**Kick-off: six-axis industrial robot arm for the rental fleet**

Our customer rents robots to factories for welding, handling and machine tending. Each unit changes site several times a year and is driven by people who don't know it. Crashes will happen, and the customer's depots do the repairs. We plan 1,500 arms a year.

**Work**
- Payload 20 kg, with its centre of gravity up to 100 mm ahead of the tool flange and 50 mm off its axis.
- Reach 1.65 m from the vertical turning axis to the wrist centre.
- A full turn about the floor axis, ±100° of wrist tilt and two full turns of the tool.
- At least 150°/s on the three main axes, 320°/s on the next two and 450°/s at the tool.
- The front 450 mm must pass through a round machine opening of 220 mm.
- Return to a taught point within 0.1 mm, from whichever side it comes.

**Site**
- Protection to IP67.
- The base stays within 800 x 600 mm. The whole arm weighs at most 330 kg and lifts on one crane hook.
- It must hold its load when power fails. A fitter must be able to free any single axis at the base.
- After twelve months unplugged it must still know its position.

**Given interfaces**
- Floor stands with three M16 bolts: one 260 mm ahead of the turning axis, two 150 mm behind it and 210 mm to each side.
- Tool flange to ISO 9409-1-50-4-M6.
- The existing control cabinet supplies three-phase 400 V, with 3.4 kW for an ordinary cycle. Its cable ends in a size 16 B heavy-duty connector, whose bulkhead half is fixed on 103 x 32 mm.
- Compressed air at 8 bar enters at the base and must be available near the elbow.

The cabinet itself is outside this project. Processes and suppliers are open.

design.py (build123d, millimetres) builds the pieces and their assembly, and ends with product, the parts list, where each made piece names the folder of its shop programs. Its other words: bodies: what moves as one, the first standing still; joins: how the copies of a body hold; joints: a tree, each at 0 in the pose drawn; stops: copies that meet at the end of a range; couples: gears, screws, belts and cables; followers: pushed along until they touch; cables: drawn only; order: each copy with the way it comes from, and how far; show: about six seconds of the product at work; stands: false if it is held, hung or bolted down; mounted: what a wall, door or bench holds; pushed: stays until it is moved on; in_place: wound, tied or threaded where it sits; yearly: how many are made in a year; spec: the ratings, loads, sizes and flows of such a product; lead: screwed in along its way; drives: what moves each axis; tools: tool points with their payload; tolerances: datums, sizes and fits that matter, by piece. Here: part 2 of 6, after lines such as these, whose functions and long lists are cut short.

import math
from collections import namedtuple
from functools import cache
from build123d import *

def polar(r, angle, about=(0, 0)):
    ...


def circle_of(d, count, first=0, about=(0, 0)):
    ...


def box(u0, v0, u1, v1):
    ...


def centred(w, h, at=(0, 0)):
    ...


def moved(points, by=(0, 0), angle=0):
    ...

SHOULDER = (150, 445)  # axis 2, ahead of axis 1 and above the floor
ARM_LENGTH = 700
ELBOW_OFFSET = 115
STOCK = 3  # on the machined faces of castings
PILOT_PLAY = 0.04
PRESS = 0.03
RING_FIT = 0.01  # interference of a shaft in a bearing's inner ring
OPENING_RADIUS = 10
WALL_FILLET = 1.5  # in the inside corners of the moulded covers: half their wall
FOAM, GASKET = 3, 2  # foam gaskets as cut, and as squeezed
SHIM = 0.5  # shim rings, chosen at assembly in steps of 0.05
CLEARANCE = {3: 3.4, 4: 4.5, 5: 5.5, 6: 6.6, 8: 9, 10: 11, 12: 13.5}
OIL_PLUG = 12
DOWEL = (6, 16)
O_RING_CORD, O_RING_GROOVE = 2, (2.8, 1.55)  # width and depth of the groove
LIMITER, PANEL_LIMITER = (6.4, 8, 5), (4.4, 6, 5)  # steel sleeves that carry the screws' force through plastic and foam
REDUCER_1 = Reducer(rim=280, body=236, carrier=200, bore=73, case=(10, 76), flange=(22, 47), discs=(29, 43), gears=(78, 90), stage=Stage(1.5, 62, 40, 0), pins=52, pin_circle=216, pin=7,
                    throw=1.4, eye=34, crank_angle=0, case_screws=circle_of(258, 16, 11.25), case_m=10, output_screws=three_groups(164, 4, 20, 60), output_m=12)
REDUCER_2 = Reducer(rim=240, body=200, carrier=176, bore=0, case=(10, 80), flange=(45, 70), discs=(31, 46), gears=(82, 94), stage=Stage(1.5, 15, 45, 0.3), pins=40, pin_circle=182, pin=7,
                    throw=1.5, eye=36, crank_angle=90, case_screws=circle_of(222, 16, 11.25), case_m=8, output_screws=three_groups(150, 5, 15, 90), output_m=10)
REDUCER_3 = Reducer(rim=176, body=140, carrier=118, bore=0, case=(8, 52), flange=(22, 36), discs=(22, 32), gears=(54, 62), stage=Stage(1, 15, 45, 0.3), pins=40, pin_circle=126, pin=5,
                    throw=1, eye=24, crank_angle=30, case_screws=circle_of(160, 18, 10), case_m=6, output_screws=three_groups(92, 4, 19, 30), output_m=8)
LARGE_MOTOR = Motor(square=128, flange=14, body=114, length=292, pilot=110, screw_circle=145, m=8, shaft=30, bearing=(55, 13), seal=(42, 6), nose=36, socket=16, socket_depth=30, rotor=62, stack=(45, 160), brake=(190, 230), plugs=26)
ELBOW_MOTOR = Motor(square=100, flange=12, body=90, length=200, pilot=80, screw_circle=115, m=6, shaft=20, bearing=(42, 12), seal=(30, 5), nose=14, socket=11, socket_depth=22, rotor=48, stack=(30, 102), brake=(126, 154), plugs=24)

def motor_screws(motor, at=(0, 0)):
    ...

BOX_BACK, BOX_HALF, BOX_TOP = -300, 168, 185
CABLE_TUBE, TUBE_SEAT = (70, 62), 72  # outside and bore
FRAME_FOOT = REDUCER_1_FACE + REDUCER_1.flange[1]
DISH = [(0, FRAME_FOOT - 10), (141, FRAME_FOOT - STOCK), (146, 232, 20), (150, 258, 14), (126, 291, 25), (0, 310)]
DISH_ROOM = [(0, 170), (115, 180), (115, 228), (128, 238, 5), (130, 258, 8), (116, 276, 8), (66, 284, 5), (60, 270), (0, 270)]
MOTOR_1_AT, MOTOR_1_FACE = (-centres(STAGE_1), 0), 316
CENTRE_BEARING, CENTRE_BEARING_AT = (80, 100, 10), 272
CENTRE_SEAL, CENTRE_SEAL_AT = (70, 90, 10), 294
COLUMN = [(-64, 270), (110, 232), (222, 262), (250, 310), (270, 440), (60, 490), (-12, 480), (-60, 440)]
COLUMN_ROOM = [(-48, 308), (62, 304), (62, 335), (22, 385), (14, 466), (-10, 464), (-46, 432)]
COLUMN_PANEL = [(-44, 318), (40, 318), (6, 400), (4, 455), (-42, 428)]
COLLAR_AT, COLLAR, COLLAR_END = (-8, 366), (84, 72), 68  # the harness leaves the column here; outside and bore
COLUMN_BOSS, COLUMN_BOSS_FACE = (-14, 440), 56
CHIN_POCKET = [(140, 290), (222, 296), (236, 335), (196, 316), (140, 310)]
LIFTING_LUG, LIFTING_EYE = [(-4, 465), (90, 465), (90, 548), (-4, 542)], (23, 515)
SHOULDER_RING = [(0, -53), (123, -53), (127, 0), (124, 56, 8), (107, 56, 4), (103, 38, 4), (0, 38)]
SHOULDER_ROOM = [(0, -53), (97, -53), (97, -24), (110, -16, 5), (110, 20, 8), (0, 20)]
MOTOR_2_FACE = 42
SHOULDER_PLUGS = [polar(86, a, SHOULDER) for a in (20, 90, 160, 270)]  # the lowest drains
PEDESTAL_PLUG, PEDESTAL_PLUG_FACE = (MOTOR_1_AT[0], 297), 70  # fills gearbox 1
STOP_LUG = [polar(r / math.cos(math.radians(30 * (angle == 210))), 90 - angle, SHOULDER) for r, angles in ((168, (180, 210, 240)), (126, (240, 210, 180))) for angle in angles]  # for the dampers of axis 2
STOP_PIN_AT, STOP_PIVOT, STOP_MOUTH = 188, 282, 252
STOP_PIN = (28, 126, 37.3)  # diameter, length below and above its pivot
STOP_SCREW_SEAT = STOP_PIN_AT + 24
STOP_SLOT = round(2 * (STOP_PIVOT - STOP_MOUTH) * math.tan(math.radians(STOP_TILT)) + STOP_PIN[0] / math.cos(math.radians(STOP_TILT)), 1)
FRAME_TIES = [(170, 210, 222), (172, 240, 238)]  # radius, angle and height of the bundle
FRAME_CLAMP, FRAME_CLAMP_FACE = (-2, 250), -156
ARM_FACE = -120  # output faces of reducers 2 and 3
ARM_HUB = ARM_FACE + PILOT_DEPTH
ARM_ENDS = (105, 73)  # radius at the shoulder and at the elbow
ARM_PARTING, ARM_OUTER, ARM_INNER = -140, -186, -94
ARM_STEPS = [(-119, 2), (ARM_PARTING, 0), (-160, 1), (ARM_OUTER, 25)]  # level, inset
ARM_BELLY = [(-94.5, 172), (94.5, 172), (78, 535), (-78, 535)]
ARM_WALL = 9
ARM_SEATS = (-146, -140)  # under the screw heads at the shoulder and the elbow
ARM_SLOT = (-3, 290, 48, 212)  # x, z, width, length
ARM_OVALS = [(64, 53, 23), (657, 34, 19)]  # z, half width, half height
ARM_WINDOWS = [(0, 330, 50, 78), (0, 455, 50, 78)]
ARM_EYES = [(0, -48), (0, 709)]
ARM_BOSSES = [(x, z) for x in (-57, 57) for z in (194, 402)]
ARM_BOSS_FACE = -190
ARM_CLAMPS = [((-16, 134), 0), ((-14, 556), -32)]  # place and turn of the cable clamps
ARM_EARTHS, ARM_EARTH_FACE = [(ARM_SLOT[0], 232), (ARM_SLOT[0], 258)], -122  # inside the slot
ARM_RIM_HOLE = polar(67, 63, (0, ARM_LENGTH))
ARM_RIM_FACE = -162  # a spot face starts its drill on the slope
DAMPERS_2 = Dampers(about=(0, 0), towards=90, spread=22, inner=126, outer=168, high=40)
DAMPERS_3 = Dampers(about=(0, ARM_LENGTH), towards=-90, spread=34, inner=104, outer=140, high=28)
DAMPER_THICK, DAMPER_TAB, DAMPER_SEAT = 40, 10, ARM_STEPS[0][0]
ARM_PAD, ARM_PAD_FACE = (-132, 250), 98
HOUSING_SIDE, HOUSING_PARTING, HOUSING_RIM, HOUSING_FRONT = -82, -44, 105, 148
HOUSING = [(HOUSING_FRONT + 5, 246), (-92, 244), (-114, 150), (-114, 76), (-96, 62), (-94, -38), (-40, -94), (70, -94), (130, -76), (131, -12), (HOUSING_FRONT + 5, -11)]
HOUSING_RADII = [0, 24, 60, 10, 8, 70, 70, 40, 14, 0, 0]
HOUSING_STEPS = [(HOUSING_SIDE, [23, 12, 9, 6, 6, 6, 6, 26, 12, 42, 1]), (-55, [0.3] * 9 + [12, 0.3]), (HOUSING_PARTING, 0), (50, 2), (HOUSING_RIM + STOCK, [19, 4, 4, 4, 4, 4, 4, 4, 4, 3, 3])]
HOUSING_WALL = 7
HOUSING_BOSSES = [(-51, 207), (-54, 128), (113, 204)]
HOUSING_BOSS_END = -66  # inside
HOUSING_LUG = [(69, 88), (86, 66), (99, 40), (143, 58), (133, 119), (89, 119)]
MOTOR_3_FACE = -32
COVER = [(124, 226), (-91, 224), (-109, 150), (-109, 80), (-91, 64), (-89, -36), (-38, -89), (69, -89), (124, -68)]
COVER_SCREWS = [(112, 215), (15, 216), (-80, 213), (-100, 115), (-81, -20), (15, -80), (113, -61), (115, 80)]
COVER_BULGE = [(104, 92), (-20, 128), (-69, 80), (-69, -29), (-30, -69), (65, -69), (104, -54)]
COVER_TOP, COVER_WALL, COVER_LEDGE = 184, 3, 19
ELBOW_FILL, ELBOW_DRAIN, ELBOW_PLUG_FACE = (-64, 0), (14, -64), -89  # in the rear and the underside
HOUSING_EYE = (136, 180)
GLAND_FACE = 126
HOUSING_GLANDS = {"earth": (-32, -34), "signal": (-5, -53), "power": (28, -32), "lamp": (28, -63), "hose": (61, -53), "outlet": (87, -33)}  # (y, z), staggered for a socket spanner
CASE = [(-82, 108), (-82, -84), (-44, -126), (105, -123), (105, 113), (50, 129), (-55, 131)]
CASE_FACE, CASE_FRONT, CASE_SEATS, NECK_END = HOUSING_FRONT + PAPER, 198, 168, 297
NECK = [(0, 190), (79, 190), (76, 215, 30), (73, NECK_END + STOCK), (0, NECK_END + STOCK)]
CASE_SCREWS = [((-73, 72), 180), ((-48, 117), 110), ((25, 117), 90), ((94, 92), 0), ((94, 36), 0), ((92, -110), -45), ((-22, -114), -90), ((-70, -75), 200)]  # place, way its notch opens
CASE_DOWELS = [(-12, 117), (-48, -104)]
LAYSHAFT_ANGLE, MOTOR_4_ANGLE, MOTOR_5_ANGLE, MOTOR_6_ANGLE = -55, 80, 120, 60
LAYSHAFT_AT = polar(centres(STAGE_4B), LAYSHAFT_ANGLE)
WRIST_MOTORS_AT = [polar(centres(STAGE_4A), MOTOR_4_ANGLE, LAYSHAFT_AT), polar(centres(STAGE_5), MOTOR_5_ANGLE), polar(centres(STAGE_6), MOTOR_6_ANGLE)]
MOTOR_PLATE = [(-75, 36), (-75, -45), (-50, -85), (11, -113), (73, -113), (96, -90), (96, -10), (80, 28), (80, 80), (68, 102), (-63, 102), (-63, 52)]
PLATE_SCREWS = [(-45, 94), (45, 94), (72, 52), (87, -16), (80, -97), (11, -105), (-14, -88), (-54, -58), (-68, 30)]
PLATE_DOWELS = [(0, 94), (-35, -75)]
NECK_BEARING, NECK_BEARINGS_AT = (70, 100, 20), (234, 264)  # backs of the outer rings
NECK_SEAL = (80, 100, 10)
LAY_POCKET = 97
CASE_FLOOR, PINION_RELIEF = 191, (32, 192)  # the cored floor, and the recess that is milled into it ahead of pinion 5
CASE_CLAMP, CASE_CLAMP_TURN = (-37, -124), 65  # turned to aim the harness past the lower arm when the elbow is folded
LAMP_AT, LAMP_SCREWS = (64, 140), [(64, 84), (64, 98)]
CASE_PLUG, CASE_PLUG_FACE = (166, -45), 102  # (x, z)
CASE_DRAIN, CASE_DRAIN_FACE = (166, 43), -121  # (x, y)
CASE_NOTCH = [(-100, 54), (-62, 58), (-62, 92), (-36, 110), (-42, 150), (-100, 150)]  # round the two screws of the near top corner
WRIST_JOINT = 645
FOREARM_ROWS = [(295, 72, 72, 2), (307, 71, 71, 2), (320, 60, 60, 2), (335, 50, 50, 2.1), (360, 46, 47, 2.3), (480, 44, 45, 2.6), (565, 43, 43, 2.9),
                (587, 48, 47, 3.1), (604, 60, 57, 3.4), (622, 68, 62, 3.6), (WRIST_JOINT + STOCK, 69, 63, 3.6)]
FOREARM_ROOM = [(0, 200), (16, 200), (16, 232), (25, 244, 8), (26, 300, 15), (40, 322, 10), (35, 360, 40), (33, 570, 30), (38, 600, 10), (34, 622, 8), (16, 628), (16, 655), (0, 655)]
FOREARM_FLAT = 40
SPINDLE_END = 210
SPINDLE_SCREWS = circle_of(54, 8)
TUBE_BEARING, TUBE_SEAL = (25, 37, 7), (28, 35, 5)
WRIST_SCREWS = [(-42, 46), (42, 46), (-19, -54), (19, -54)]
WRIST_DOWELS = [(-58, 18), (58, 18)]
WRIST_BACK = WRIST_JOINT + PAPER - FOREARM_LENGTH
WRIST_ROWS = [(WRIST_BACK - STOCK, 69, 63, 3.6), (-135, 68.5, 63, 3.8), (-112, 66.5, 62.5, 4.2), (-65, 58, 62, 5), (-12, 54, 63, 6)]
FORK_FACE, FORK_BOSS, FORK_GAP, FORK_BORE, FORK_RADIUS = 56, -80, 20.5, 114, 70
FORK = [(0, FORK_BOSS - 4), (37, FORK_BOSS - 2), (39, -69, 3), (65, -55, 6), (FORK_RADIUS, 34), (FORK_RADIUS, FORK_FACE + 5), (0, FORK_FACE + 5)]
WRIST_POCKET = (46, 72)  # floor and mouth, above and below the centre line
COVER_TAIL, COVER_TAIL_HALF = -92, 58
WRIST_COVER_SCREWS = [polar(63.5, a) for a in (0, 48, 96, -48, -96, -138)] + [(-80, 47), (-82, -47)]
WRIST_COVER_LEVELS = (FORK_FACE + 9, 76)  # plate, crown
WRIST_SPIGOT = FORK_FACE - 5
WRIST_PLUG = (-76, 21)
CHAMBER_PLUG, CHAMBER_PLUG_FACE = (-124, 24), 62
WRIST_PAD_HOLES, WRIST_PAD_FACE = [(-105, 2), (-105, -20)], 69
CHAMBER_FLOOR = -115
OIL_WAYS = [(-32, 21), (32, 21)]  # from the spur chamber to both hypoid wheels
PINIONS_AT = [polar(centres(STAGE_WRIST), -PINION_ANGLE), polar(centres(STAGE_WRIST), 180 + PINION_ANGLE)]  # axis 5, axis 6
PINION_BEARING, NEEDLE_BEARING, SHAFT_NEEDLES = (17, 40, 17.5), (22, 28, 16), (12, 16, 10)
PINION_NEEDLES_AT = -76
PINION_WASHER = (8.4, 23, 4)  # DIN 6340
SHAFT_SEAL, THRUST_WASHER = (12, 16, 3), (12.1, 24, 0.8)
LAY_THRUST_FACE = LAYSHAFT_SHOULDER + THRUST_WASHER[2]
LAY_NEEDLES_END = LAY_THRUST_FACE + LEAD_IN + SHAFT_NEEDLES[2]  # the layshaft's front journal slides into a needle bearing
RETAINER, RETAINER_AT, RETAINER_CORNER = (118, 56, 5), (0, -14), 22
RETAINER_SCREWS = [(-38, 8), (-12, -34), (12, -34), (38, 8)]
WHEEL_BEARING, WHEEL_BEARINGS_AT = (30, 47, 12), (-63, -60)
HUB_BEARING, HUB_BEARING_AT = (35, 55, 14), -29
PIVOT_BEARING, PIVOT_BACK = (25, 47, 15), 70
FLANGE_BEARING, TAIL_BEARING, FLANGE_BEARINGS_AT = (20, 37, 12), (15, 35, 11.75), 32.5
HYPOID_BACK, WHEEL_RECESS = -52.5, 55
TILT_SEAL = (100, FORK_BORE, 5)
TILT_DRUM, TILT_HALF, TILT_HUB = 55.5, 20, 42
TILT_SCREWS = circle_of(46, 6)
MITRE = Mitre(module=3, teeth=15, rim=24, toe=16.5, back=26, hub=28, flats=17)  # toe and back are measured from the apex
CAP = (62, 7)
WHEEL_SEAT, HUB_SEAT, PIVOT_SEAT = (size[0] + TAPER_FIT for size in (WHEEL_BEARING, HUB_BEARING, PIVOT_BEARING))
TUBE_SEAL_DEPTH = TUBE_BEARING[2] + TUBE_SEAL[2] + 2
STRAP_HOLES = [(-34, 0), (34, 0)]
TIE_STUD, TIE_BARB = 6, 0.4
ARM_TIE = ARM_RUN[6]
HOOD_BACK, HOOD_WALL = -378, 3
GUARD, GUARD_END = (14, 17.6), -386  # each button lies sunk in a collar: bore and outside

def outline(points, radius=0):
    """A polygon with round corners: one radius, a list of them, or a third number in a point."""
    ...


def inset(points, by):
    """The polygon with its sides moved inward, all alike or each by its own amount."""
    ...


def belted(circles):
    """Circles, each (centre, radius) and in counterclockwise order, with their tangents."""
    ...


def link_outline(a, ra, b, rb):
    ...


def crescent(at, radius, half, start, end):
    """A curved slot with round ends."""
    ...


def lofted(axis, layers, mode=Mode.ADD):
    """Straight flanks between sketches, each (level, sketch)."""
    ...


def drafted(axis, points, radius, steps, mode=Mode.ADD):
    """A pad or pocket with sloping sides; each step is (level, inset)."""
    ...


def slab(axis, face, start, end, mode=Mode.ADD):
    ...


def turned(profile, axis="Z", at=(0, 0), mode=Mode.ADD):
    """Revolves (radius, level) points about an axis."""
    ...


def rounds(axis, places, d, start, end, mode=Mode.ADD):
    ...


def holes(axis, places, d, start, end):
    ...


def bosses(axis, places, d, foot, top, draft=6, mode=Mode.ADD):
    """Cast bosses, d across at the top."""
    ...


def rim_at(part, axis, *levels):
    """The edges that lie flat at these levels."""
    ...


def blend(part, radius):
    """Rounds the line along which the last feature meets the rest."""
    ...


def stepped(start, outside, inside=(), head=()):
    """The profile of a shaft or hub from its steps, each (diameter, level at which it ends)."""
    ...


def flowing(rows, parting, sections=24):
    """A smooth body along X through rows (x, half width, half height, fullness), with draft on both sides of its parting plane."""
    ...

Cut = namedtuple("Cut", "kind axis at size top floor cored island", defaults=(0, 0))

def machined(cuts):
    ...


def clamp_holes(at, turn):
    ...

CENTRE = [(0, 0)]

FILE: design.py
@cache
def frame_skin():
    with BuildPart() as column:
        drafted("Y", COLUMN, 26, [(-48, 2), (0, 0), (48, 2)])
        fillet(rim_at(column, "Y", -48, 48), 12)
        drafted("Y", COLUMN_PANEL, 10, [(-49, -2), (-44, 4)], Mode.SUBTRACT)
        drafted("Y", CHIN_POCKET, 4, [(49, -1), (34, 1)], Mode.SUBTRACT)
        holes("Y", [SHOULDER], 230, -60, 60)
    with BuildPart() as pedestal:
        x, half = MOTOR_1_AT[0], LARGE_MOTOR.square / 2 + 3
        drafted("Y", box(x - half - 1, 282, x + half + 1, MOTOR_1_FACE + STOCK + 1), 6, [(-half, 1.5), (0, 0), (half, 1.5)])
        fillet(rim_at(pedestal, "Y", -half, half), 5)
        drafted("Y", box(x - half + 2, 256, x - 40, 296), 8, [(3 - half, 1.5), (0, 0), (half - 3, 1.5)])
        turned([(0, 230), (47, 234, 10), (52, 290), (0, 290)], "Z", MOTOR_1_AT)
    with BuildPart() as frame:
        turned(DISH)
        add(column.part)
        blend(frame, 6)
        add(pedestal.part)
        drafted("Y", LIFTING_LUG, 20, [(-11, 1), (0, 0), (11, 1)])
        turned([(0, -12), (20, -12), (17, 0), (20, 12), (0, 12)], "Y", LIFTING_EYE, Mode.SUBTRACT)
        turned(SHOULDER_RING, "Y", SHOULDER)
        drafted("Y", centred(54, 26, polar(126, 90, SHOULDER)), 5, [(-24, 1), (0, 0), (53, 2)])  # block for the zero mark
        drafted("Y", centred(LARGE_MOTOR.square + 4, LARGE_MOTOR.square + 4, SHOULDER), 16, [(36, -1), (MOTOR_2_FACE + STOCK, 0)])
        bosses("Y", SHOULDER_PLUGS, 22, 36, MOTOR_2_FACE + STOCK)
        bosses("Y", [COLUMN_BOSS], 26, 40, COLUMN_BOSS_FACE)
        bosses("Y", [COLLAR_AT], COLLAR[0], 40, COLLAR_END, 1.5)
        bosses("Y", [PEDESTAL_PLUG], 24, 60, PEDESTAL_PLUG_FACE + STOCK)
        drafted("Y", STOP_LUG, [5, 140, 5, 5, 110, 5], [(-30, -1), (DAMPER_SEAT + 7, 0.6)])
        drafted("Y", box(STOP_PIN_AT - 30, STOP_MOUTH - STOCK - 1, STOP_PIN_AT + 30, 290), 5, [(-42, 1), (0, 0), (42, 1)])
        lofted("Y", [(y, belted([(at, r) for at in clamp_holes(FRAME_CLAMP, 90)])) for y, r in ((-44, 13), (FRAME_CLAMP_FACE - 2, 9))])
        for r, angle, z in FRAME_TIES:
            x, y = polar(r, angle)
            drafted("Y", centred(20, 10, (x, z + 29)), 3, [(-25, -1.5), (y - 8, 1)])
    return frame.part


@cache
def frame_rooms():
    """The oil room of axis 1 with the cable way above it, and the oil room of axis 2."""
    with BuildPart() as lower:
        turned(DISH_ROOM)
        turned([(0, 243), (37, 243, 5), (39, 296), (46, 304), (46, MOTOR_1_FACE + 10), (0, MOTOR_1_FACE + 10)], "Z", MOTOR_1_AT)
        rounds("Z", CENTRE, 66, 260, 320)
        drafted("Y", COLUMN_ROOM, 8, [(-35, 1), (0, 0), (37, 1)])
        rounds("Y", [COLLAR_AT], COLLAR[1], 30, COLLAR_END)
    with BuildPart() as upper:
        turned(SHOULDER_ROOM, "Y", SHOULDER)
        rounds("Y", [SHOULDER], 92, 0, MOTOR_2_FACE + STOCK)
    return lower.part, upper.part


REDUCER_2_SEAT = ARM_FACE + REDUCER_2.flange[1]
FRAME_CUTS = [
    Cut("face", "Z", centred(300, 300), 0, FRAME_FOOT - 6, FRAME_FOOT),
    Cut("seat", "Z", CENTRE, REDUCER_1.body, FRAME_FOOT, 234, cored=226),
    Cut("mill", "Z", CENTRE, 128, CENTRE_BEARING_AT - STOCK, CENTRE_BEARING_AT, cored=62),
    Cut("seat", "Z", CENTRE, CENTRE_BEARING[1] - PRESS, CENTRE_BEARING_AT, CENTRE_BEARING_AT + CENTRE_BEARING[2], cored=62),
    Cut("seat", "Z", CENTRE, CENTRE_SEAL[1], CENTRE_BEARING_AT + CENTRE_BEARING[2], CENTRE_SEAL_AT, cored=62),
    Cut("mill", "Z", CENTRE, CABLE_TUBE[0] + 2, CENTRE_SEAL_AT, CENTRE_SEAL_AT + 6, cored=62),
    Cut("tap", "Z", REDUCER_1.case_screws, 10, FRAME_FOOT, FRAME_FOOT + 19),
    *(Cut("drill", "Z", [polar(r, angle)], TIE_STUD, z + 23, z + 35) for r, angle, z in FRAME_TIES),
    Cut("pocket", "Z", [(STOP_PIN_AT, 0)], (64, 108, 11), STOP_MOUTH - 9, STOP_MOUTH),
    Cut("pocket", "Z", [(STOP_PIN_AT, 0)], (STOP_PIN[0] + 0.4, STOP_SLOT, 11), STOP_MOUTH, STOP_PIVOT + 41),
    Cut("pocket", "Z", [polar(10, 180, MOTOR_1_AT)], (LARGE_MOTOR.square + 21, 160, 11), MOTOR_1_FACE + 5, MOTOR_1_FACE),
    Cut("seat", "Z", [MOTOR_1_AT], LARGE_MOTOR.pilot, MOTOR_1_FACE, MOTOR_1_FACE - 5, cored=88),
    Cut("tap", "Z", motor_screws(LARGE_MOTOR, MOTOR_1_AT), 8, MOTOR_1_FACE, MOTOR_1_FACE - 14),
    Cut("mill", "Y", [SHOULDER], 248, REDUCER_2_SEAT - STOCK - 1, REDUCER_2_SEAT, cored=190),
    Cut("seat", "Y", [SHOULDER], REDUCER_2.body, REDUCER_2_SEAT, REDUCER_2_SEAT + 12, cored=190),
    Cut("tap", "Y", moved(REDUCER_2.case_screws, SHOULDER), 8, REDUCER_2_SEAT, REDUCER_2_SEAT + 18),
    Cut("spot", "Y", clamp_holes(FRAME_CLAMP, 90), 40, FRAME_CLAMP_FACE - STOCK, FRAME_CLAMP_FACE),
    Cut("spot", "Y", moved(STRAP_HOLES[1:], FRAME_CLAMP, 90), 8, FRAME_CLAMP_FACE, FRAME_CLAMP_FACE + 3),
    Cut("tap", "Y", clamp_holes(FRAME_CLAMP, 90), 6, FRAME_CLAMP_FACE, FRAME_CLAMP_FACE + 12),
    Cut("mill", "Y", [SHOULDER], 200, MOTOR_2_FACE + STOCK + 1, MOTOR_2_FACE, cored=88),
    Cut("seat", "Y", [SHOULDER], LARGE_MOTOR.pilot, MOTOR_2_FACE, MOTOR_2_FACE - 5, cored=88),
    Cut("tap", "Y", motor_screws(LARGE_MOTOR, SHOULDER), 8, MOTOR_2_FACE, MOTOR_2_FACE - 14),
    Cut("port", "Y", SHOULDER_PLUGS, OIL_PLUG, MOTOR_2_FACE, MOTOR_2_FACE - 25),
    Cut("spot", "Y", [PEDESTAL_PLUG], 28, PEDESTAL_PLUG_FACE + STOCK + 1, PEDESTAL_PLUG_FACE),
    Cut("port", "Y", [PEDESTAL_PLUG], OIL_PLUG, PEDESTAL_PLUG_FACE, 38),
    Cut("tap", "Y", [COLUMN_BOSS], 8, COLUMN_BOSS_FACE, COLUMN_BOSS_FACE - 12),
    Cut("spot", "X", [(0, STOP_PIVOT)], 18, STOP_PIN_AT + 54, STOP_SCREW_SEAT),
    Cut("drill", "X", [(0, STOP_PIVOT)], 10.5, STOP_SCREW_SEAT, STOP_PIN_AT),
    Cut("tap", "X", [(0, STOP_PIVOT)], 10, STOP_PIN_AT - STOP_PIN[0] / 2, STOP_PIN_AT - 29),
]


def make_frame():
    with BuildPart() as frame:
        add(frame_skin())
        add(frame_rooms(), mode=Mode.SUBTRACT)
        machined(FRAME_CUTS)
    return frame.part


ELBOW_AT = (0, ARM_LENGTH)


def arm_outline(by):
    return link_outline((0, 0), ARM_ENDS[0] - by, ELBOW_AT, ARM_ENDS[1] - by)


def arm_strip(z0, z1):
    """The arm's straight sides between two heights."""
    half = lambda z: ARM_ENDS[0] + (ARM_ENDS[1] - ARM_ENDS[0]) * z / ARM_LENGTH
    return [(-half(z0), z0), (half(z0), z0), (half(z1), z1), (-half(z1), z1)]


def by_damper(pair, side, out, back):
    """The place so far out along one damper's face, and so far behind it."""
    return moved([(out, -side * back)], pair.about, pair.towards + side * pair.spread)[0]


def damper_rib(pair, nose):
    """A wedge between the two dampers, which runs on into the arm's belly."""
    left, right = ([by_damper(pair, side, out, DAMPER_THICK) for out in (pair.inner - nose, pair.outer + 2)] for side in (1, -1))
    end = polar(195, pair.towards, pair.about)[1]
    return [*left, (left[1][0], end), (right[1][0], end), *right[::-1]]


@cache
def lower_arm_skin():
    with BuildPart() as belly:
        drafted("Y", ARM_BELLY, 12, [(-125, -1), (-107, [4, 0, 14, 0]), (ARM_INNER, [10, 13, 26, 13])])
        fillet(rim_at(belly, "Y", ARM_INNER), 5)
    with BuildPart() as arm:
        lofted("Y", [(level, arm_outline(by)) for level, by in ARM_STEPS])
        fillet(rim_at(arm, "Y", ARM_OUTER, ARM_STEPS[2][0]), 12)
        add(belly.part)
        for at, r in zip(((0, 0), ELBOW_AT), ARM_ENDS):
            bosses("Y", [at], 2 * r - 10, -122, ARM_HUB + STOCK)
        for at, radius, half, ends, seat in (((0, 0), 76, 12, (176, 364), ARM_SEATS[0]), (ELBOW_AT, 46, 11, (-4, 184), ARM_SEATS[1])):
            lofted("Y", [(seat - 2, crescent(at, radius, half, *ends)), (ARM_OUTER - 1, crescent(at, radius, half + 4, *ends))], Mode.SUBTRACT)
        bosses("Y", ARM_BOSSES, 23, -170, ARM_BOSS_FACE - 2)
        blend(arm, 3)
        bosses("Y", [hole for clamp in ARM_CLAMPS for hole in clamp_holes(*clamp)], 20, -180, ARM_BOSS_FACE - 2)
        for pair, nose in ((DAMPERS_2, 2), (DAMPERS_3, 18)):
            drafted("Y", damper_rib(pair, nose), 6, [(DAMPER_SEAT - 3, -0.1), (DAMPER_SEAT + pair.high - 1, 0.7)])
        y, z = ARM_PAD
        drafted("Y", box(80, z - 39, ARM_PAD_FACE + STOCK, z + 39), 3, [(y - 24, 1), (ARM_PARTING, 0), (y + 24, 1)])
    return arm.part


def arm_openings():
    """Slot and windows, each with the level of the face that it opens."""
    x, z, wide, long = ARM_SLOT
    ovals = [Pos(0, z) * Face(Wire([Edge.make_ellipse(a, b)])) for z, a, b in ARM_OVALS]
    outer = [outline(centred(wide, long, (x, z)), 20), *ovals]
    return [(face, ARM_OUTER) for face in outer] + [(outline(centred(w, h, (x, z)), 18), ARM_INNER) for x, z, w, h in ARM_WINDOWS]


@cache
def lower_arm_room():
    roof, wall = ARM_OUTER + ARM_WALL, ARM_WALL
    with BuildPart() as room:
        drafted("Y", arm_strip(105, 625), 12, [(-128, wall + 1), (ARM_PARTING, wall), (-157, wall + 1), (roof, wall + 20)])
        drafted("Y", ARM_BELLY, 12, [(-132, wall + 1), (-111, [wall + 5, wall + 1, wall + 15, wall + 1]), (ARM_INNER - wall, [wall + 9, wall + 9, wall + 22, wall + 9])])
        slab("Y", link_outline((0, 0), 50, (0, 100), 64), roof + 1, ARM_SEATS[0] - 2)
        slab("Y", link_outline((0, 610), 45, (0, ARM_LENGTH - 44), 36), roof + 1, ARM_SEATS[1] - 2)
        drafted("Y", [(-34, 490), (34, 490), (34, 557), (21, 578), (-21, 578), (-34, 557)], 6, [(-131, 0), (ARM_INNER - wall - 0.5, 1)])
        lofted("Y", [(y, belted([(at, r) for at in ARM_EARTHS])) for y, r in ((ARM_INNER, 11), (ARM_EARTH_FACE - STOCK, 9))], Mode.SUBTRACT)
        bosses("Y", DAMPER_SCREWS, 15, DAMPER_SEAT, DAMPER_SEAT - 18, mode=Mode.SUBTRACT)
        for face, level in arm_openings():
            slab("Y", face, level, level + math.copysign(wall + 4, ARM_PARTING - level))
    return room.part


SHOULDER_SCREWS, ELBOW_SCREWS = REDUCER_2.output_screws, moved(REDUCER_3.output_screws, ELBOW_AT)
ARM_CLAMP_HOLES = [hole for clamp in ARM_CLAMPS for hole in clamp_holes(*clamp)]
DAMPER_SCREWS = [by_damper(pair, side, pair.inner - DAMPER_TAB, DAMPER_THICK / 2) for pair in (DAMPERS_2, DAMPERS_3) for side in (1, -1)]
DAMPER_RIB_HOLES = [polar(r, pair.towards, pair.about) for pair, r in ((DAMPERS_2, 146), (DAMPERS_3, 107))]
LOWER_ARM_CUTS = [
    Cut("mill", "Y", CENTRE, 2 * ARM_ENDS[0], ARM_HUB + STOCK + 1, ARM_HUB),
    Cut("mill", "Y", [ELBOW_AT], 2 * ARM_ENDS[1], ARM_HUB + STOCK + 1, ARM_HUB),
    Cut("seat", "Y", CENTRE, REDUCER_2.carrier, ARM_HUB, ARM_FACE),
    Cut("seat", "Y", [ELBOW_AT], REDUCER_3.carrier, ARM_HUB, ARM_FACE),
    Cut("drill", "Y", SHOULDER_SCREWS, CLEARANCE[10], ARM_FACE, ARM_SEATS[0] - STOCK),
    Cut("drill", "Y", ELBOW_SCREWS, CLEARANCE[8], ARM_FACE, ARM_SEATS[1] - STOCK),
    Cut("tap", "Y", DAMPER_SCREWS, 6, DAMPER_SEAT, DAMPER_SEAT - 10),
    *(Cut("tap", "Y", [at], 8, DAMPER_SEAT + pair.high - 1, DAMPER_SEAT + pair.high - 15) for pair, at in zip((DAMPERS_2, DAMPERS_3), DAMPER_RIB_HOLES)),
    Cut("spot", "Y", SHOULDER_SCREWS, 18, ARM_SEATS[0] - STOCK, ARM_SEATS[0]),
    Cut("spot", "Y", ELBOW_SCREWS, 14, ARM_SEATS[1] - STOCK, ARM_SEATS[1]),
    Cut("spot", "Y", ARM_BOSSES + ARM_CLAMP_HOLES, 26, ARM_BOSS_FACE - STOCK, ARM_BOSS_FACE),
    Cut("tap", "Y", ARM_BOSSES, 8, ARM_BOSS_FACE, ARM_BOSS_FACE + 16),
    Cut("tap", "Y", ARM_CLAMP_HOLES, 6, ARM_BOSS_FACE, ARM_BOSS_FACE + 16),
    Cut("drill", "Y", [ARM_TIE[::2]], TIE_STUD, ARM_OUTER - 1, ARM_OUTER + ARM_WALL + 1),
    Cut("spot", "Y", ARM_EYES, 15, ARM_OUTER - 1, ARM_OUTER + 24),
    Cut("spot", "Y", [ARM_RIM_HOLE], 8, -174, ARM_RIM_FACE),
    Cut("spot", "Y", [ARM_RIM_HOLE], 4, ARM_RIM_FACE, ARM_RIM_FACE + 5),
    Cut("pocket", "Y", [(ARM_SLOT[0], (ARM_EARTHS[0][1] + ARM_EARTHS[1][1]) / 2)], (22, 48, 7), ARM_EARTH_FACE - STOCK - 1, ARM_EARTH_FACE),
    Cut("tap", "Y", ARM_EARTHS, 6, ARM_EARTH_FACE, ARM_EARTH_FACE + 12),
    Cut("face", "X", centred(52, 82, ARM_PAD), 0, ARM_ENDS[0] + 5, ARM_PAD_FACE),
    Cut("tap", "X", [ARM_PAD], 6, ARM_PAD_FACE, ARM_PAD_FACE - 17),
]


def make_lower_arm():
    with BuildPart() as arm:
        add(lower_arm_skin())
        add(lower_arm_room(), mode=Mode.SUBTRACT)
        machined(LOWER_ARM_CUTS)
    return arm.part


REDUCER_3_SEAT = ARM_FACE + REDUCER_3.flange[1]
AXIS_4_AT = (0, ELBOW_OFFSET)
HOUSING_OPENING = inset(COVER, [19] * 5 + [14] + [19] * 3)
HOUSING_WINDOW = moved(inset(MOTOR_PLATE, -2), AXIS_4_AT)


@cache
def arm_housing_skin():
    with BuildPart() as housing:
        drafted("Y", HOUSING, HOUSING_RADII, HOUSING_STEPS)
        bosses("Y", HOUSING_BOSSES, 22, HOUSING_SIDE + 4, HOUSING_SIDE - 6, 15)
        blend(housing, 2)
        bosses("Y", CENTRE, REDUCER_3.rim, HOUSING_SIDE + 12, REDUCER_3_SEAT - STOCK, 4)
        drafted("Y", HOUSING_LUG, 5, [(HOUSING_SIDE + 2, -2), (-113, 1)])
        fillet(rim_at(housing, "Y", -113), 3)
        lofted("Y", [(y, link_outline((102, 92), r, (150, 86), r + 4)) for y, r in ((HOUSING_SIDE - 4, 10), (-114, 13))], Mode.SUBTRACT)
        drafted("Y", box(-104, 26, -84, 44), 3, [(HOUSING_SIDE + 2, 1), (HOUSING_PARTING, 0), (-38, 1)])  # zero mark
    return housing.part


@cache
def arm_housing_room():
    wall = HOUSING_WALL
    inner = [(HOUSING_FRONT - 20, 246), *HOUSING[1:8], (HOUSING_FRONT - 20, -77)]
    steps = [(HOUSING_SIDE + wall, [27, 17, 14, 12, 12, 12, 12, 32, 14]), (-52, wall), (48, wall + 2), (HOUSING_RIM - COVER_LEDGE, [22] + [wall + 4] * 8)]
    with BuildPart() as room:
        drafted("Y", inner, [8, 17, 50, 6, 12, 60, 60, 30, 8], steps)
        bosses("Y", CENTRE, 134, HOUSING_SIDE, MOTOR_3_FACE + STOCK, 12, Mode.SUBTRACT)
        bosses("Y", CENTRE, 182, HOUSING_SIDE, -60, 3, Mode.SUBTRACT)
        rounds("X", [ELBOW_FILL], 22, -100, -58, Mode.SUBTRACT)
        rounds("Z", [ELBOW_DRAIN], 22, -100, -58, Mode.SUBTRACT)
        bosses("Y", HOUSING_BOSSES, 20, HOUSING_SIDE, HOUSING_BOSS_END, mode=Mode.SUBTRACT)
        drafted("Y", box(GLAND_FACE - 10, -90, 140, -8), 3, [(-70, 0), (HOUSING_RIM, 1)], Mode.SUBTRACT)
        bosses("X", [HOUSING_GLANDS["earth"]], 14, GLAND_FACE - 5, GLAND_FACE - 19, mode=Mode.SUBTRACT)
        slab("Y", outline(HOUSING_OPENING, OPENING_RADIUS), HOUSING_RIM - COVER_LEDGE - 2, HOUSING_RIM + STOCK)
        slab("X", outline(HOUSING_WINDOW, 10), HOUSING_FRONT - 36, HOUSING_FRONT + 8)
        bosses("Y", COVER_SCREWS[-1:], 15, HOUSING_RIM, HOUSING_RIM - COVER_LEDGE, mode=Mode.SUBTRACT)
        turned([(0, REDUCER_3_SEAT - STOCK), (66, REDUCER_3_SEAT - STOCK), (61, -53, 4), (34, -53), (34, -20), (0, -20)], "Y")
    return room.part


ARM_HOUSING_CUTS = [
    Cut("mill", "Y", CENTRE, REDUCER_3.rim + 6, REDUCER_3_SEAT - STOCK - 1, REDUCER_3_SEAT, cored=126),
    Cut("seat", "Y", CENTRE, REDUCER_3.body, REDUCER_3_SEAT, REDUCER_3_SEAT + 17, cored=120),
    Cut("tap", "Y", REDUCER_3.case_screws, 6, REDUCER_3_SEAT, REDUCER_3_SEAT + 14),
    Cut("spot", "Y", HOUSING_BOSSES, 26, HOUSING_SIDE - 7, HOUSING_SIDE - 4),
    Cut("tap", "Y", HOUSING_BOSSES, 8, HOUSING_SIDE - 4, HOUSING_SIDE + 8),
    Cut("face", "Y", box(-120, -100, 160, 250), 0, HOUSING_RIM + STOCK + 1, HOUSING_RIM),
    Cut("spot", "Y", circle_of(88, 8), 50, MOTOR_3_FACE + STOCK + 1, MOTOR_3_FACE),
    Cut("seat", "Y", CENTRE, ELBOW_MOTOR.pilot, -53, MOTOR_3_FACE + STOCK + 1, cored=64),
    Cut("tap", "Y", motor_screws(ELBOW_MOTOR), 6, MOTOR_3_FACE, MOTOR_3_FACE - 15),
    Cut("tap", "Y", COVER_SCREWS, 6, HOUSING_RIM, HOUSING_RIM - 13),
    Cut("spot", "Y", [HOUSING_EYE], 20, HOUSING_RIM, HOUSING_RIM - 1),
    Cut("tap", "Y", [HOUSING_EYE], 8, HOUSING_RIM, HOUSING_RIM - 14),
    Cut("face", "X", box(-90, -16, 112, 252), 0, HOUSING_FRONT + 6, HOUSING_FRONT),
    Cut("tap", "X", moved([at for at, _ in CASE_SCREWS], AXIS_4_AT), 8, HOUSING_FRONT, HOUSING_FRONT - 18),
    Cut("ream", "X", moved(CASE_DOWELS, AXIS_4_AT), DOWEL[0], HOUSING_FRONT, HOUSING_FRONT - 9),
    Cut("pocket", "X", [(28, -46)], (140, 64, 11), GLAND_FACE + 5.5, GLAND_FACE),
    Cut("port", "X", [HOUSING_GLANDS["outlet"]], 12, GLAND_FACE, GLAND_FACE - 24),
    Cut("port", "X", [HOUSING_GLANDS["lamp"]], 12, GLAND_FACE, GLAND_FACE - 14),
    Cut("port", "X", [HOUSING_GLANDS[n] for n in ("hose", "power", "signal")], 25, GLAND_FACE, GLAND_FACE - 14),
    Cut("tap", "X", [HOUSING_GLANDS["earth"]], 6, GLAND_FACE, GLAND_FACE - 13),
    Cut("spot", "X", [ELBOW_FILL], 20, ELBOW_PLUG_FACE - 7, ELBOW_PLUG_FACE),
    Cut("port", "X", [ELBOW_FILL], OIL_PLUG, ELBOW_PLUG_FACE, -59),
    Cut("spot", "Z", [ELBOW_DRAIN], 20, ELBOW_PLUG_FACE - 7, ELBOW_PLUG_FACE),
    Cut("port", "Z", [ELBOW_DRAIN], OIL_PLUG, ELBOW_PLUG_FACE, -57),
]


def make_arm_housing():
    with BuildPart() as housing:
        add(arm_housing_skin())
        add(arm_housing_room(), mode=Mode.SUBTRACT)
        machined(ARM_HOUSING_CUTS)
    return housing.part


@cache
def gear_case_skin():
    with BuildPart() as case:
        drafted("X", CASE, 12, [(HOUSING_FRONT - STOCK, 0), (172, 1), (CASE_FRONT, [3, 9, 9, 6, 12, 14, 10])])
        fillet(rim_at(case, "X", CASE_FRONT), 5)
        for notch in [CASE_NOTCH, *(moved(box(-10, -11, 40, 11), at, way) for at, way in CASE_SCREWS[2:])]:
            drafted("X", notch, 8, [(CASE_SEATS + 2, 0), (CASE_FRONT + 1, -2)], Mode.SUBTRACT)
        turned(NECK, "X")
        lofted("X", [(x, link_outline(polar(40, LAYSHAFT_ANGLE), r + 6, polar(out, LAYSHAFT_ANGLE), r)) for x, out, r in ((190, 71, 23), (230, 70, 21), (NECK_END - 4, 68, 13))])
        bosses("X", LAMP_SCREWS + clamp_holes(CASE_CLAMP, CASE_CLAMP_TURN), 13, CASE_FRONT - 6, CASE_FRONT + 4)
    return case.part


@cache
def gear_case_room():
    back = HOUSING_FRONT - STOCK
    with BuildPart() as room:
        turned([(0, back), (67, back), (66, 213, 2), (46, 213), (46, 238), (62, 242, 3), (62, 256, 3), (47.5, 260), (47.5, NECK_END + STOCK), (0, NECK_END + STOCK)], "X")
        bosses("X", [LAYSHAFT_AT], LAY_POCKET - 2 * STOCK, back, 186, 1)
        bosses("X", [LAYSHAFT_AT], 30, back, 212, 1)
        drafted("X", [(-56, 20), (70, -30), (72, 20), (60, 44), (58, 85), (-55, 85)], 12, [(back, 0), (CASE_FLOOR, 1)])
    return room.part


GEAR_CASE_CUTS = [
    Cut("face", "X", box(-90, -132, 112, 136), 0, HOUSING_FRONT - STOCK - 1, CASE_FACE),
    Cut("seat", "X", CENTRE, NECK_BEARING[1] - PRESS, 213, NECK_BEARINGS_AT[0], cored=88),
    Cut("mill", "X", [LAYSHAFT_AT], LAY_POCKET, CASE_FACE, 174, cored=88),
    Cut("mill", "X", [WRIST_MOTORS_AT[1]], PINION_RELIEF[0], CASE_FLOOR - STOCK, PINION_RELIEF[1]),
    Cut("mill", "X", [LAYSHAFT_AT], THRUST_WASHER[1] + 0.5, 211, LAY_THRUST_FACE),
    Cut("seat", "X", [LAYSHAFT_AT], SHAFT_NEEDLES[1] - PRESS, LAY_THRUST_FACE, LAY_NEEDLES_END),
    Cut("tap", "X", PLATE_SCREWS, 6, CASE_FACE, HOUSING_FRONT + 14),
    Cut("ream", "X", PLATE_DOWELS + CASE_DOWELS, DOWEL[0], CASE_FACE, HOUSING_FRONT + 8),
    Cut("drill", "X", [at for at, _ in CASE_SCREWS], CLEARANCE[8], CASE_FACE, CASE_SEATS + STOCK),
    Cut("mill", "X", CENTRE, 152, NECK_END + STOCK + 1, NECK_END, cored=88),
    Cut("seat", "X", CENTRE, NECK_BEARING[1] - PRESS, NECK_END, NECK_BEARINGS_AT[1], cored=88),
    Cut("spot", "X", [at for at, _ in CASE_SCREWS], 15, CASE_SEATS + STOCK, CASE_SEATS),
    Cut("spot", "Y", [CASE_PLUG], 20, 108, CASE_PLUG_FACE),
    Cut("port", "Y", [CASE_PLUG], OIL_PLUG, CASE_PLUG_FACE, CASE_PLUG_FACE - 19),
    Cut("spot", "Z", [CASE_DRAIN], 20, CASE_DRAIN_FACE - 5, CASE_DRAIN_FACE),
    Cut("port", "Z", [CASE_DRAIN], OIL_PLUG, CASE_DRAIN_FACE, CASE_DRAIN_FACE + 18),
    Cut("spot", "X", LAMP_SCREWS + clamp_holes(CASE_CLAMP, CASE_CLAMP_TURN), 15, CASE_FRONT + 5, CASE_FRONT + 2),
    Cut("tap", "X", LAMP_SCREWS + clamp_holes(CASE_CLAMP, CASE_CLAMP_TURN), 6, CASE_FRONT + 2, CASE_FRONT - 10),
]


def make_gear_case():
    with BuildPart() as case:
        add(gear_case_skin())
        add(gear_case_room(), mode=Mode.SUBTRACT)
        machined(GEAR_CASE_CUTS)
    return case.part


SPINDLE_SHOULDER = NECK_BEARINGS_AT[1] + NECK_BEARING[2]
SPINDLE = [(NECK_BEARING[0] + PRESS, SPINDLE_SHOULDER), (NECK_SEAL[0], NECK_END + 1)]

@cache
def forearm_skin():
    with BuildPart() as forearm:
        flowing(FOREARM_ROWS, "Y", 36)
        for side in (1, -1):
            flat = [(325, side * 62), (362, side * FOREARM_FLAT, 40), (574, side * FOREARM_FLAT, 30), (600, side * 66)]
            slab("Z", outline(flat), -60, 60, Mode.SUBTRACT)
        turned([(0, SPINDLE_END - 4), (38, SPINDLE_END - 2), (38, SPINDLE_SHOULDER - 6), (43, SPINDLE_SHOULDER - 2), (43, 293), (70, 295), (60, 300), (0, 300)], "X")
    return forearm.part


@cache
def forearm_room():
    with BuildPart() as room:
        turned(FOREARM_ROOM, "X")
    return room.part


WRIST_SCREW_SEAT = WRIST_JOINT - 20
FOREARM_CUTS = [
    Cut("face", "X", centred(150, 140), 0, WRIST_JOINT + 6, WRIST_JOINT),
    Cut("seat", "X", CENTRE, TUBE_BEARING[1] - RING_FIT, WRIST_JOINT, WRIST_JOINT - TUBE_BEARING[2], cored=30),
    Cut("seat", "X", CENTRE, TUBE_SEAL[1], WRIST_JOINT - TUBE_BEARING[2], WRIST_JOINT - TUBE_SEAL_DEPTH, cored=30),
    Cut("drill", "X", WRIST_SCREWS, CLEARANCE[8], WRIST_JOINT, WRIST_SCREW_SEAT - 1),
    Cut("ream", "X", WRIST_DOWELS, DOWEL[0], WRIST_JOINT, WRIST_JOINT - 8),
    Cut("mill", "X", PINIONS_AT[:1], PINION_WASHER[1] + 3, WRIST_JOINT, WRIST_JOINT - 7),
    Cut("pocket", "Z", [(WRIST_SCREW_SEAT - 24, y * 1.25) for y, _ in WRIST_SCREWS[:2]], (48, 46, 5), 66, 37),
    Cut("pocket", "Z", [(WRIST_SCREW_SEAT - 24, y) for y, _ in WRIST_SCREWS[2:]], (48, 26, 5), -66, -46),
    Cut("seat", "X", CENTRE, TUBE_BEARING[1], SPINDLE_END, SPINDLE_END + TUBE_BEARING[2], cored=30),
    Cut("seat", "X", CENTRE, TUBE_SEAL[1], SPINDLE_END + TUBE_BEARING[2], SPINDLE_END + TUBE_SEAL_DEPTH, cored=30),
    Cut("tap", "X", SPINDLE_SCREWS, 6, SPINDLE_END, SPINDLE_END + 14),
]


def make_forearm():
    with BuildPart() as turnings:
        rounds("X", CENTRE, 160, SPINDLE_END - 10, NECK_END + 1)
        turned(stepped(SPINDLE_END, [SPINDLE[0], (SPINDLE[1][0], NECK_END + 5)]), "X", mode=Mode.SUBTRACT)
    with BuildPart() as forearm:
        add(forearm_skin())
        add(forearm_room(), mode=Mode.SUBTRACT)
        add(turnings.part, mode=Mode.SUBTRACT)
        machined(FOREARM_CUTS)
    return forearm.part


def wrist_cover_outline(by=0):
    """Round in front, with a square tail."""
    r, tail, half = FORK_RADIUS - by, COVER_TAIL + by, COVER_TAIL_HALF - by
    arc = [polar(r, a) for a in (-97, 0, 97)]
    return Face(Wire([Edge.make_three_point_arc(*arc), *Wire.make_polygon([arc[2], (tail, half), (tail, -half), arc[0]], close=False).edges()]))


def wrist_pocket(side):
    """Room for the tool flange when it tilts back. It ends on the fork's two cheeks, which hold the tilt seals, and runs on between them."""
    floor, mouth = (side * level for level in WRIST_POCKET)
    with BuildPart() as pocket:
        lofted("Z", [(floor, outline([(-82, -20), (-20, -34), (-20, 34), (-82, 20)], 5)), (mouth, outline([(-142, -24), (-16, -42), (-16, 40), (-142, 24)], 5))])
        turned(FORK, "Y", mode=Mode.SUBTRACT)
        drafted("Z", box(-FORK_RADIUS, -FORK_GAP, 0, FORK_GAP), 3, [(floor, 2), (mouth, 1)])
    return pocket.part


@cache
def wrist_housing_skin():
    with BuildPart() as wrist:
        flowing(WRIST_ROWS, "Z", 12)
        turned(FORK, "Y")
        blend(wrist, 5)
        tail = [(-9, 69), (COVER_TAIL, COVER_TAIL_HALF), (COVER_TAIL - 1.5, 0), (COVER_TAIL, -COVER_TAIL_HALF), (-9, -69)]
        slab("Y", outline(tail), 36, FORK_FACE + 5)
        slab("X", outline([(FORK_FACE + 3.5, 0), (FORK_FACE + 1.8, 80), (90, 0), (FORK_FACE + 1.8, -80)]), COVER_TAIL - 1.5, 80, Mode.SUBTRACT)
        lofted("X", [(x, outline([(-45, -7), (-45, 7), (y + 1, 3), (y, 0), (y + 1, -3)])) for x, y in ((-134, -67), (-34, -74))])  # rib
        lofted("X", [(x, outline([(-45, -7), (-45, 7), (y + 1, 4), (y, 0), (y + 1, -4)])) for x, y in ((34, -76), (64, -60))])  # zero mark
        x = WRIST_PAD_HOLES[0][0]
        slab("Y", outline([(x - 8, -30, 7), (x + 8, -30, 7), (x + 9, 0), (x + 8, 12, 7), (x - 8, 12, 7), (x - 9, 0)]), 50, WRIST_PAD_FACE + 2)
        for side in (1, -1):
            add(wrist_pocket(side), mode=Mode.SUBTRACT)
    return wrist.part


CHAMBER = [(-62, -46), (62, -46), (62, -2), (30, 40), (-30, 40), (-62, -2)]
CHAMBER_RADII = [25, 25, 20, 14, 14, 20]


@cache
def wrist_housing_room():
    with BuildPart() as room:
        turned([(0, FORK_BOSS - 6), (19, FORK_BOSS - 6), (19, -48.5), (52.5, -48, 3), (52.5, FORK_FACE + 6), (0, FORK_FACE + 6)], "Y")
        slab("Z", outline(box(-44, -FORK_GAP, 90, FORK_GAP), 3), -80, 80)
        slab("Z", outline([(-2.5, FORK_GAP - 1), (2.5, FORK_GAP - 1), (0, FORK_GAP + 2)]), 59, 80)  # zero mark
    with BuildPart() as chamber:
        slab("X", outline(CHAMBER, CHAMBER_RADII), WRIST_BACK - STOCK, CHAMBER_FLOOR - 2)
        drafted("X", [(-44, 15), (-11, 15), (-11, -22), (11, -22), (11, 15), (44, 15), (28, 38), (-28, 38)], 4, [(CHAMBER_FLOOR - 3, 0), (-66, 1)])
    return room.part, chamber.part


WRIST_HOUSING_CUTS = [
    Cut("face", "X", centred(150, 140), 0, WRIST_BACK - 6, WRIST_BACK),
    Cut("pocket", "X", [RETAINER_AT], (RETAINER[0] + 2, RETAINER[1] + 2, RETAINER_CORNER + 1), CHAMBER_FLOOR - 3, CHAMBER_FLOOR),
    Cut("pocket", "X", [(0, RETAINER_AT[1] + RETAINER[1] / 2 - 1)], (84, 16, 7), CHAMBER_FLOOR - 3, CHAMBER_FLOOR),  # opens the retainer's seat into the oil room above it
    Cut("drill", "X", PINIONS_AT, NEEDLE_BEARING[0] + 0.8, CHAMBER_FLOOR, -40),
    Cut("drill", "X", OIL_WAYS, 9, -68, -45),
    Cut("seat", "X", PINIONS_AT, PINION_BEARING[1], CHAMBER_FLOOR, CHAMBER_FLOOR + PINION_BEARING[2], cored=22),
    Cut("seat", "X", PINIONS_AT, NEEDLE_BEARING[1] - PRESS, CHAMBER_FLOOR + PINION_BEARING[2], PINION_NEEDLES_AT + NEEDLE_BEARING[2], cored=22),
    Cut("tap", "X", RETAINER_SCREWS, 5, CHAMBER_FLOOR, CHAMBER_FLOOR + 12.5),
    Cut("tap", "X", WRIST_SCREWS, 8, WRIST_BACK, WRIST_BACK + 18),
    Cut("ream", "X", WRIST_DOWELS, DOWEL[0], WRIST_BACK, WRIST_BACK + 9),
    Cut("pocket", "Y", CENTRE, (4 - 2 * COVER_TAIL, 156, 11), WRIST_PAD_FACE + 6, FORK_FACE),
    Cut("mill", "Y", CENTRE, FORK_BORE + 2 * O_RING_GROOVE[0], FORK_FACE, FORK_FACE - O_RING_GROOVE[1], cored=102),
    Cut("seat", "Y", CENTRE, FORK_BORE, FORK_FACE - O_RING_GROOVE[1], -FORK_GAP - TILT_SEAL[2], cored=102),
    Cut("mill", "Y", CENTRE, FORK_BORE - 5, -FORK_GAP - TILT_SEAL[2], HYPOID_BACK + 2, cored=36),
    Cut("mill", "Y", CENTRE, FORK_BORE - 5, HYPOID_BACK + 2, HYPOID_BACK - 1, island=WHEEL_RECESS - 2),
    Cut("seat", "Y", CENTRE, WHEEL_BEARING[1] - PRESS, HYPOID_BACK + 2, WHEEL_BEARINGS_AT[1] - SHIM, cored=36),
    Cut("port", "Y", [WRIST_PLUG], OIL_PLUG, FORK_FACE, FORK_FACE - 24),
    Cut("tap", "Y", WRIST_COVER_SCREWS, 5, FORK_FACE, FORK_FACE - 10),
    Cut("spot", "Y", WRIST_PAD_HOLES, 30, WRIST_PAD_FACE + STOCK, WRIST_PAD_FACE),
    Cut("tap", "Y", WRIST_PAD_HOLES, 6, WRIST_PAD_FACE, WRIST_PAD_FACE - 8),
    Cut("spot", "Y", [CHAMBER_PLUG], 20, WRIST_PAD_FACE + STOCK, CHAMBER_PLUG_FACE),
    Cut("port", "Y", [CHAMBER_PLUG], OIL_PLUG, CHAMBER_PLUG_FACE, 32),
    Cut("mill", "Y", CENTRE, 80, FORK_BOSS - 5, FORK_BOSS, cored=36),
    Cut("seat", "Y", CENTRE, CAP[0], FORK_BOSS, FORK_BOSS + CAP[1], cored=36),
    Cut("seat", "Y", CENTRE, WHEEL_BEARING[1] - PRESS, FORK_BOSS + CAP[1], WHEEL_BEARINGS_AT[0], cored=36),
    Cut("mill", "Y", CENTRE, 42, WHEEL_BEARINGS_AT[0], WHEEL_BEARINGS_AT[1], cored=36),
]


def make_wrist_housing():
    with BuildPart() as wrist:
        add(wrist_housing_skin())
        add(wrist_housing_room(), mode=Mode.SUBTRACT)
        machined(WRIST_HOUSING_CUTS)
    return wrist.part


@cache
def wrist_cover_skin():
    plate, crown = WRIST_COVER_LEVELS
    with BuildPart() as cover:
        lofted("Y", [(WRIST_SPIGOT - 1.5, wrist_cover_outline()), (plate - 3, wrist_cover_outline(0.5)), (plate, wrist_cover_outline(3.5))])
        turned([(0, plate - 1), (56, plate - 1), (33, crown, 6), (13, crown), (12, crown - 1), (0, crown - 1)], "Y")
        ridge = lambda half, high: outline([(plate - 1, -half), (plate + high, 2 * high - half + 2), (plate + high, half - 2 * high - 2), (plate - 1, half)])
        lofted("X", [(COVER_TAIL + 5, ridge(36, 1)), (-8, ridge(48, crown - plate - 2))])
    return cover.part


WRIST_COVER_CUTS = [
    Cut("face", "Y", box(COVER_TAIL - 2, -75, 75, 75), 0, WRIST_SPIGOT - 2.5, WRIST_SPIGOT),
    Cut("mill", "Y", CENTRE, 224, WRIST_SPIGOT, FORK_FACE, island=FORK_BORE - PILOT_PLAY),
    Cut("mill", "Y", CENTRE, 107, WRIST_SPIGOT, FORK_FACE + 1),
    Cut("seat", "Y", CENTRE, PIVOT_BEARING[1], FORK_FACE + 1, PIVOT_BACK + SHIM),
    Cut("mill", "Y", CENTRE, 40, PIVOT_BACK + SHIM, PIVOT_BACK + 1.5),
    Cut("drill", "Y", WRIST_COVER_SCREWS, CLEARANCE[5], FORK_FACE, WRIST_COVER_LEVELS[0] + 1),
    Cut("drill", "Y", [WRIST_PLUG], 19, FORK_FACE, WRIST_COVER_LEVELS[0] + 4),
    Cut("spot", "Y", WRIST_COVER_SCREWS, 10, WRIST_COVER_LEVELS[0] + 3, FORK_FACE + 4),
]


def make_wrist_cover():
    with BuildPart() as cover:
        add(wrist_cover_skin())
        machined(WRIST_COVER_CUTS)
    return cover.part


SEAL_TRACK = FORK_GAP + TILT_SEAL[2] - 0.3
TILT_STEPS = [(64, -SEAL_TRACK), (TILT_SEAL[0], -TILT_HALF), (2 * TILT_DRUM, TILT_HALF), (TILT_SEAL[0], SEAL_TRACK), (60, TILT_HUB), (PIVOT_SEAT, PIVOT_BACK - 0.5)]
TILT_ROOM, TILT_ROOM_HALF = [(0, -60), (22.5, -60), (22.5, -27), (31.5, -16, 6), (35, -5, 6), (35, 5, 6), (31.5, 16, 6), (24, 25.5, 3), (0, 25.5)], 28
TILT_HOUSING_CUTS = [
    Cut("seat", "Y", CENTRE, HUB_BEARING[1], -TILT_HUB, HUB_BEARING_AT + SHIM, cored=43),
    Cut("mill", "Y", CENTRE, 2 * MITRE.rim + 2, HUB_BEARING_AT + SHIM, -22, cored=43),
    Cut("tap", "Y", TILT_SCREWS, 6, TILT_HUB, TILT_HUB - 11.5),
    Cut("seat", "X", CENTRE, FLANGE_BEARING[1] - PRESS, TILT_DRUM + 0.5, FLANGE_BEARINGS_AT - SHIM),
    Cut("mill", "X", CENTRE, 31, FLANGE_BEARINGS_AT - SHIM, TILT_ROOM_HALF - 2),
    Cut("seat", "X", CENTRE, TAIL_BEARING[1] - PRESS, -TILT_DRUM - 0.5, SHIM - FLANGE_BEARINGS_AT),
    Cut("mill", "X", CENTRE, MITRE.hub + 0.8, SHIM - FLANGE_BEARINGS_AT, 2 - TILT_ROOM_HALF),  # holds the mitre gear in line until the flange enters it
]


def tilt_housing_skin():
    """The casting, with stock all over."""
    hub, drum = TILT_STEPS[0][0] / 2 + STOCK, TILT_DRUM + STOCK
    with BuildPart() as skin:
        turned([(0, -TILT_HUB - STOCK), (hub, -TILT_HUB - STOCK, 2), (hub + 1, -SEAL_TRACK - STOCK, 4), (drum - 1, -SEAL_TRACK - STOCK, 3), (drum, 0), (drum - 1, SEAL_TRACK + STOCK, 3),
                (hub + 1, SEAL_TRACK + STOCK, 4), (hub - 1, PIVOT_BACK + 2), (0, PIVOT_BACK + 2)], "Y")
    return skin.part


def tilt_housing_room():
    with BuildPart() as room:
        turned(TILT_ROOM, "Y")
        Box(2 * TILT_ROOM_HALF, 200, 200, mode=Mode.INTERSECT)
    return room.part


def make_tilt_housing():
    with BuildPart() as housing:
        turned(stepped(-TILT_HUB, TILT_STEPS), "Y")
        add(tilt_housing_room(), mode=Mode.SUBTRACT)
        machined(TILT_HOUSING_CUTS)
    return housing.part


# ======== Moulded covers ========

COVER_FACE = HOUSING_RIM + GASKET


@cache
def motor_cover_dome(wall=0):
    """The cover's faceted outside or, with a wall, the room in it."""
    with BuildPart() as low:
        drafted("Y", COVER, 14 - wall, [(COVER_FACE, 16 + wall), (COVER_FACE + 22 - wall, [36 + wall / 2] + [20 + wall] * 8)])
        fillet(rim_at(low, "Y", COVER_FACE + 22 - wall), 7 - wall)
    with BuildPart() as dome:
        drafted("Y", COVER_BULGE, 14 - wall, [(COVER_FACE, wall + 2), (COVER_TOP - wall, [by + wall for by in (48, 30, 10, 4, 10, 10, 26)])])
        fillet(rim_at(dome, "Y", COVER_TOP - wall), 7 - wall)
        add(low.part)
        blend(dome, WALL_FILLET + wall)
    return dome.part


def make_motor_cover():
    with BuildPart() as cover:
        drafted("Y", COVER, 16, [(COVER_FACE, 0), (COVER_FACE + COVER_WALL, 0.05)])
        add(motor_cover_dome())
        blend(cover, WALL_FILLET)
        add(motor_cover_dome(COVER_WALL), mode=Mode.SUBTRACT)
        holes("Y", COVER_SCREWS, LIMITER[1], COVER_FACE, COVER_FACE + COVER_WALL)
    return cover.part


HOOD_FACE = BOX_BACK - GASKET
HOOD_FLANGE = box(-164, 3, 164, BOX_TOP)
HOOD_CUP = box(-146, 10, 146, BOX_TOP)
GUARD_COLLAR = [(0, GUARD_END), (GUARD[1] / 2, GUARD_END), (GUARD[1] / 2 + 0.15, HOOD_BACK, WALL_FILLET), (GUARD[1] / 2 + 2, HOOD_BACK), (GUARD[1] / 2 + 2, HOOD_BACK + 1), (0, HOOD_BACK + 1)]


@cache
def hood_cup(wall=0):
    """The cup's outside, whose top runs into the visor, or, with a wall, the room in it."""
    top = WALL_FILLET + 0.5 if wall else 0
    with BuildPart() as cup:
        drafted("X", HOOD_CUP, [9 - wall, 9 - wall, top, top], [(HOOD_FACE, [wall, wall, wall + 0.5, wall]), (HOOD_BACK + wall, [wall + 2, wall + 2, wall + 1.4, wall + 2])])
        rim = ShapeList(rim_at(cup, "X", HOOD_BACK + wall)).sort_by(Axis.Z)
        fillet(rim if wall else rim[:-1], WALL_FILLET + HOOD_WALL - wall)
    return cup.part
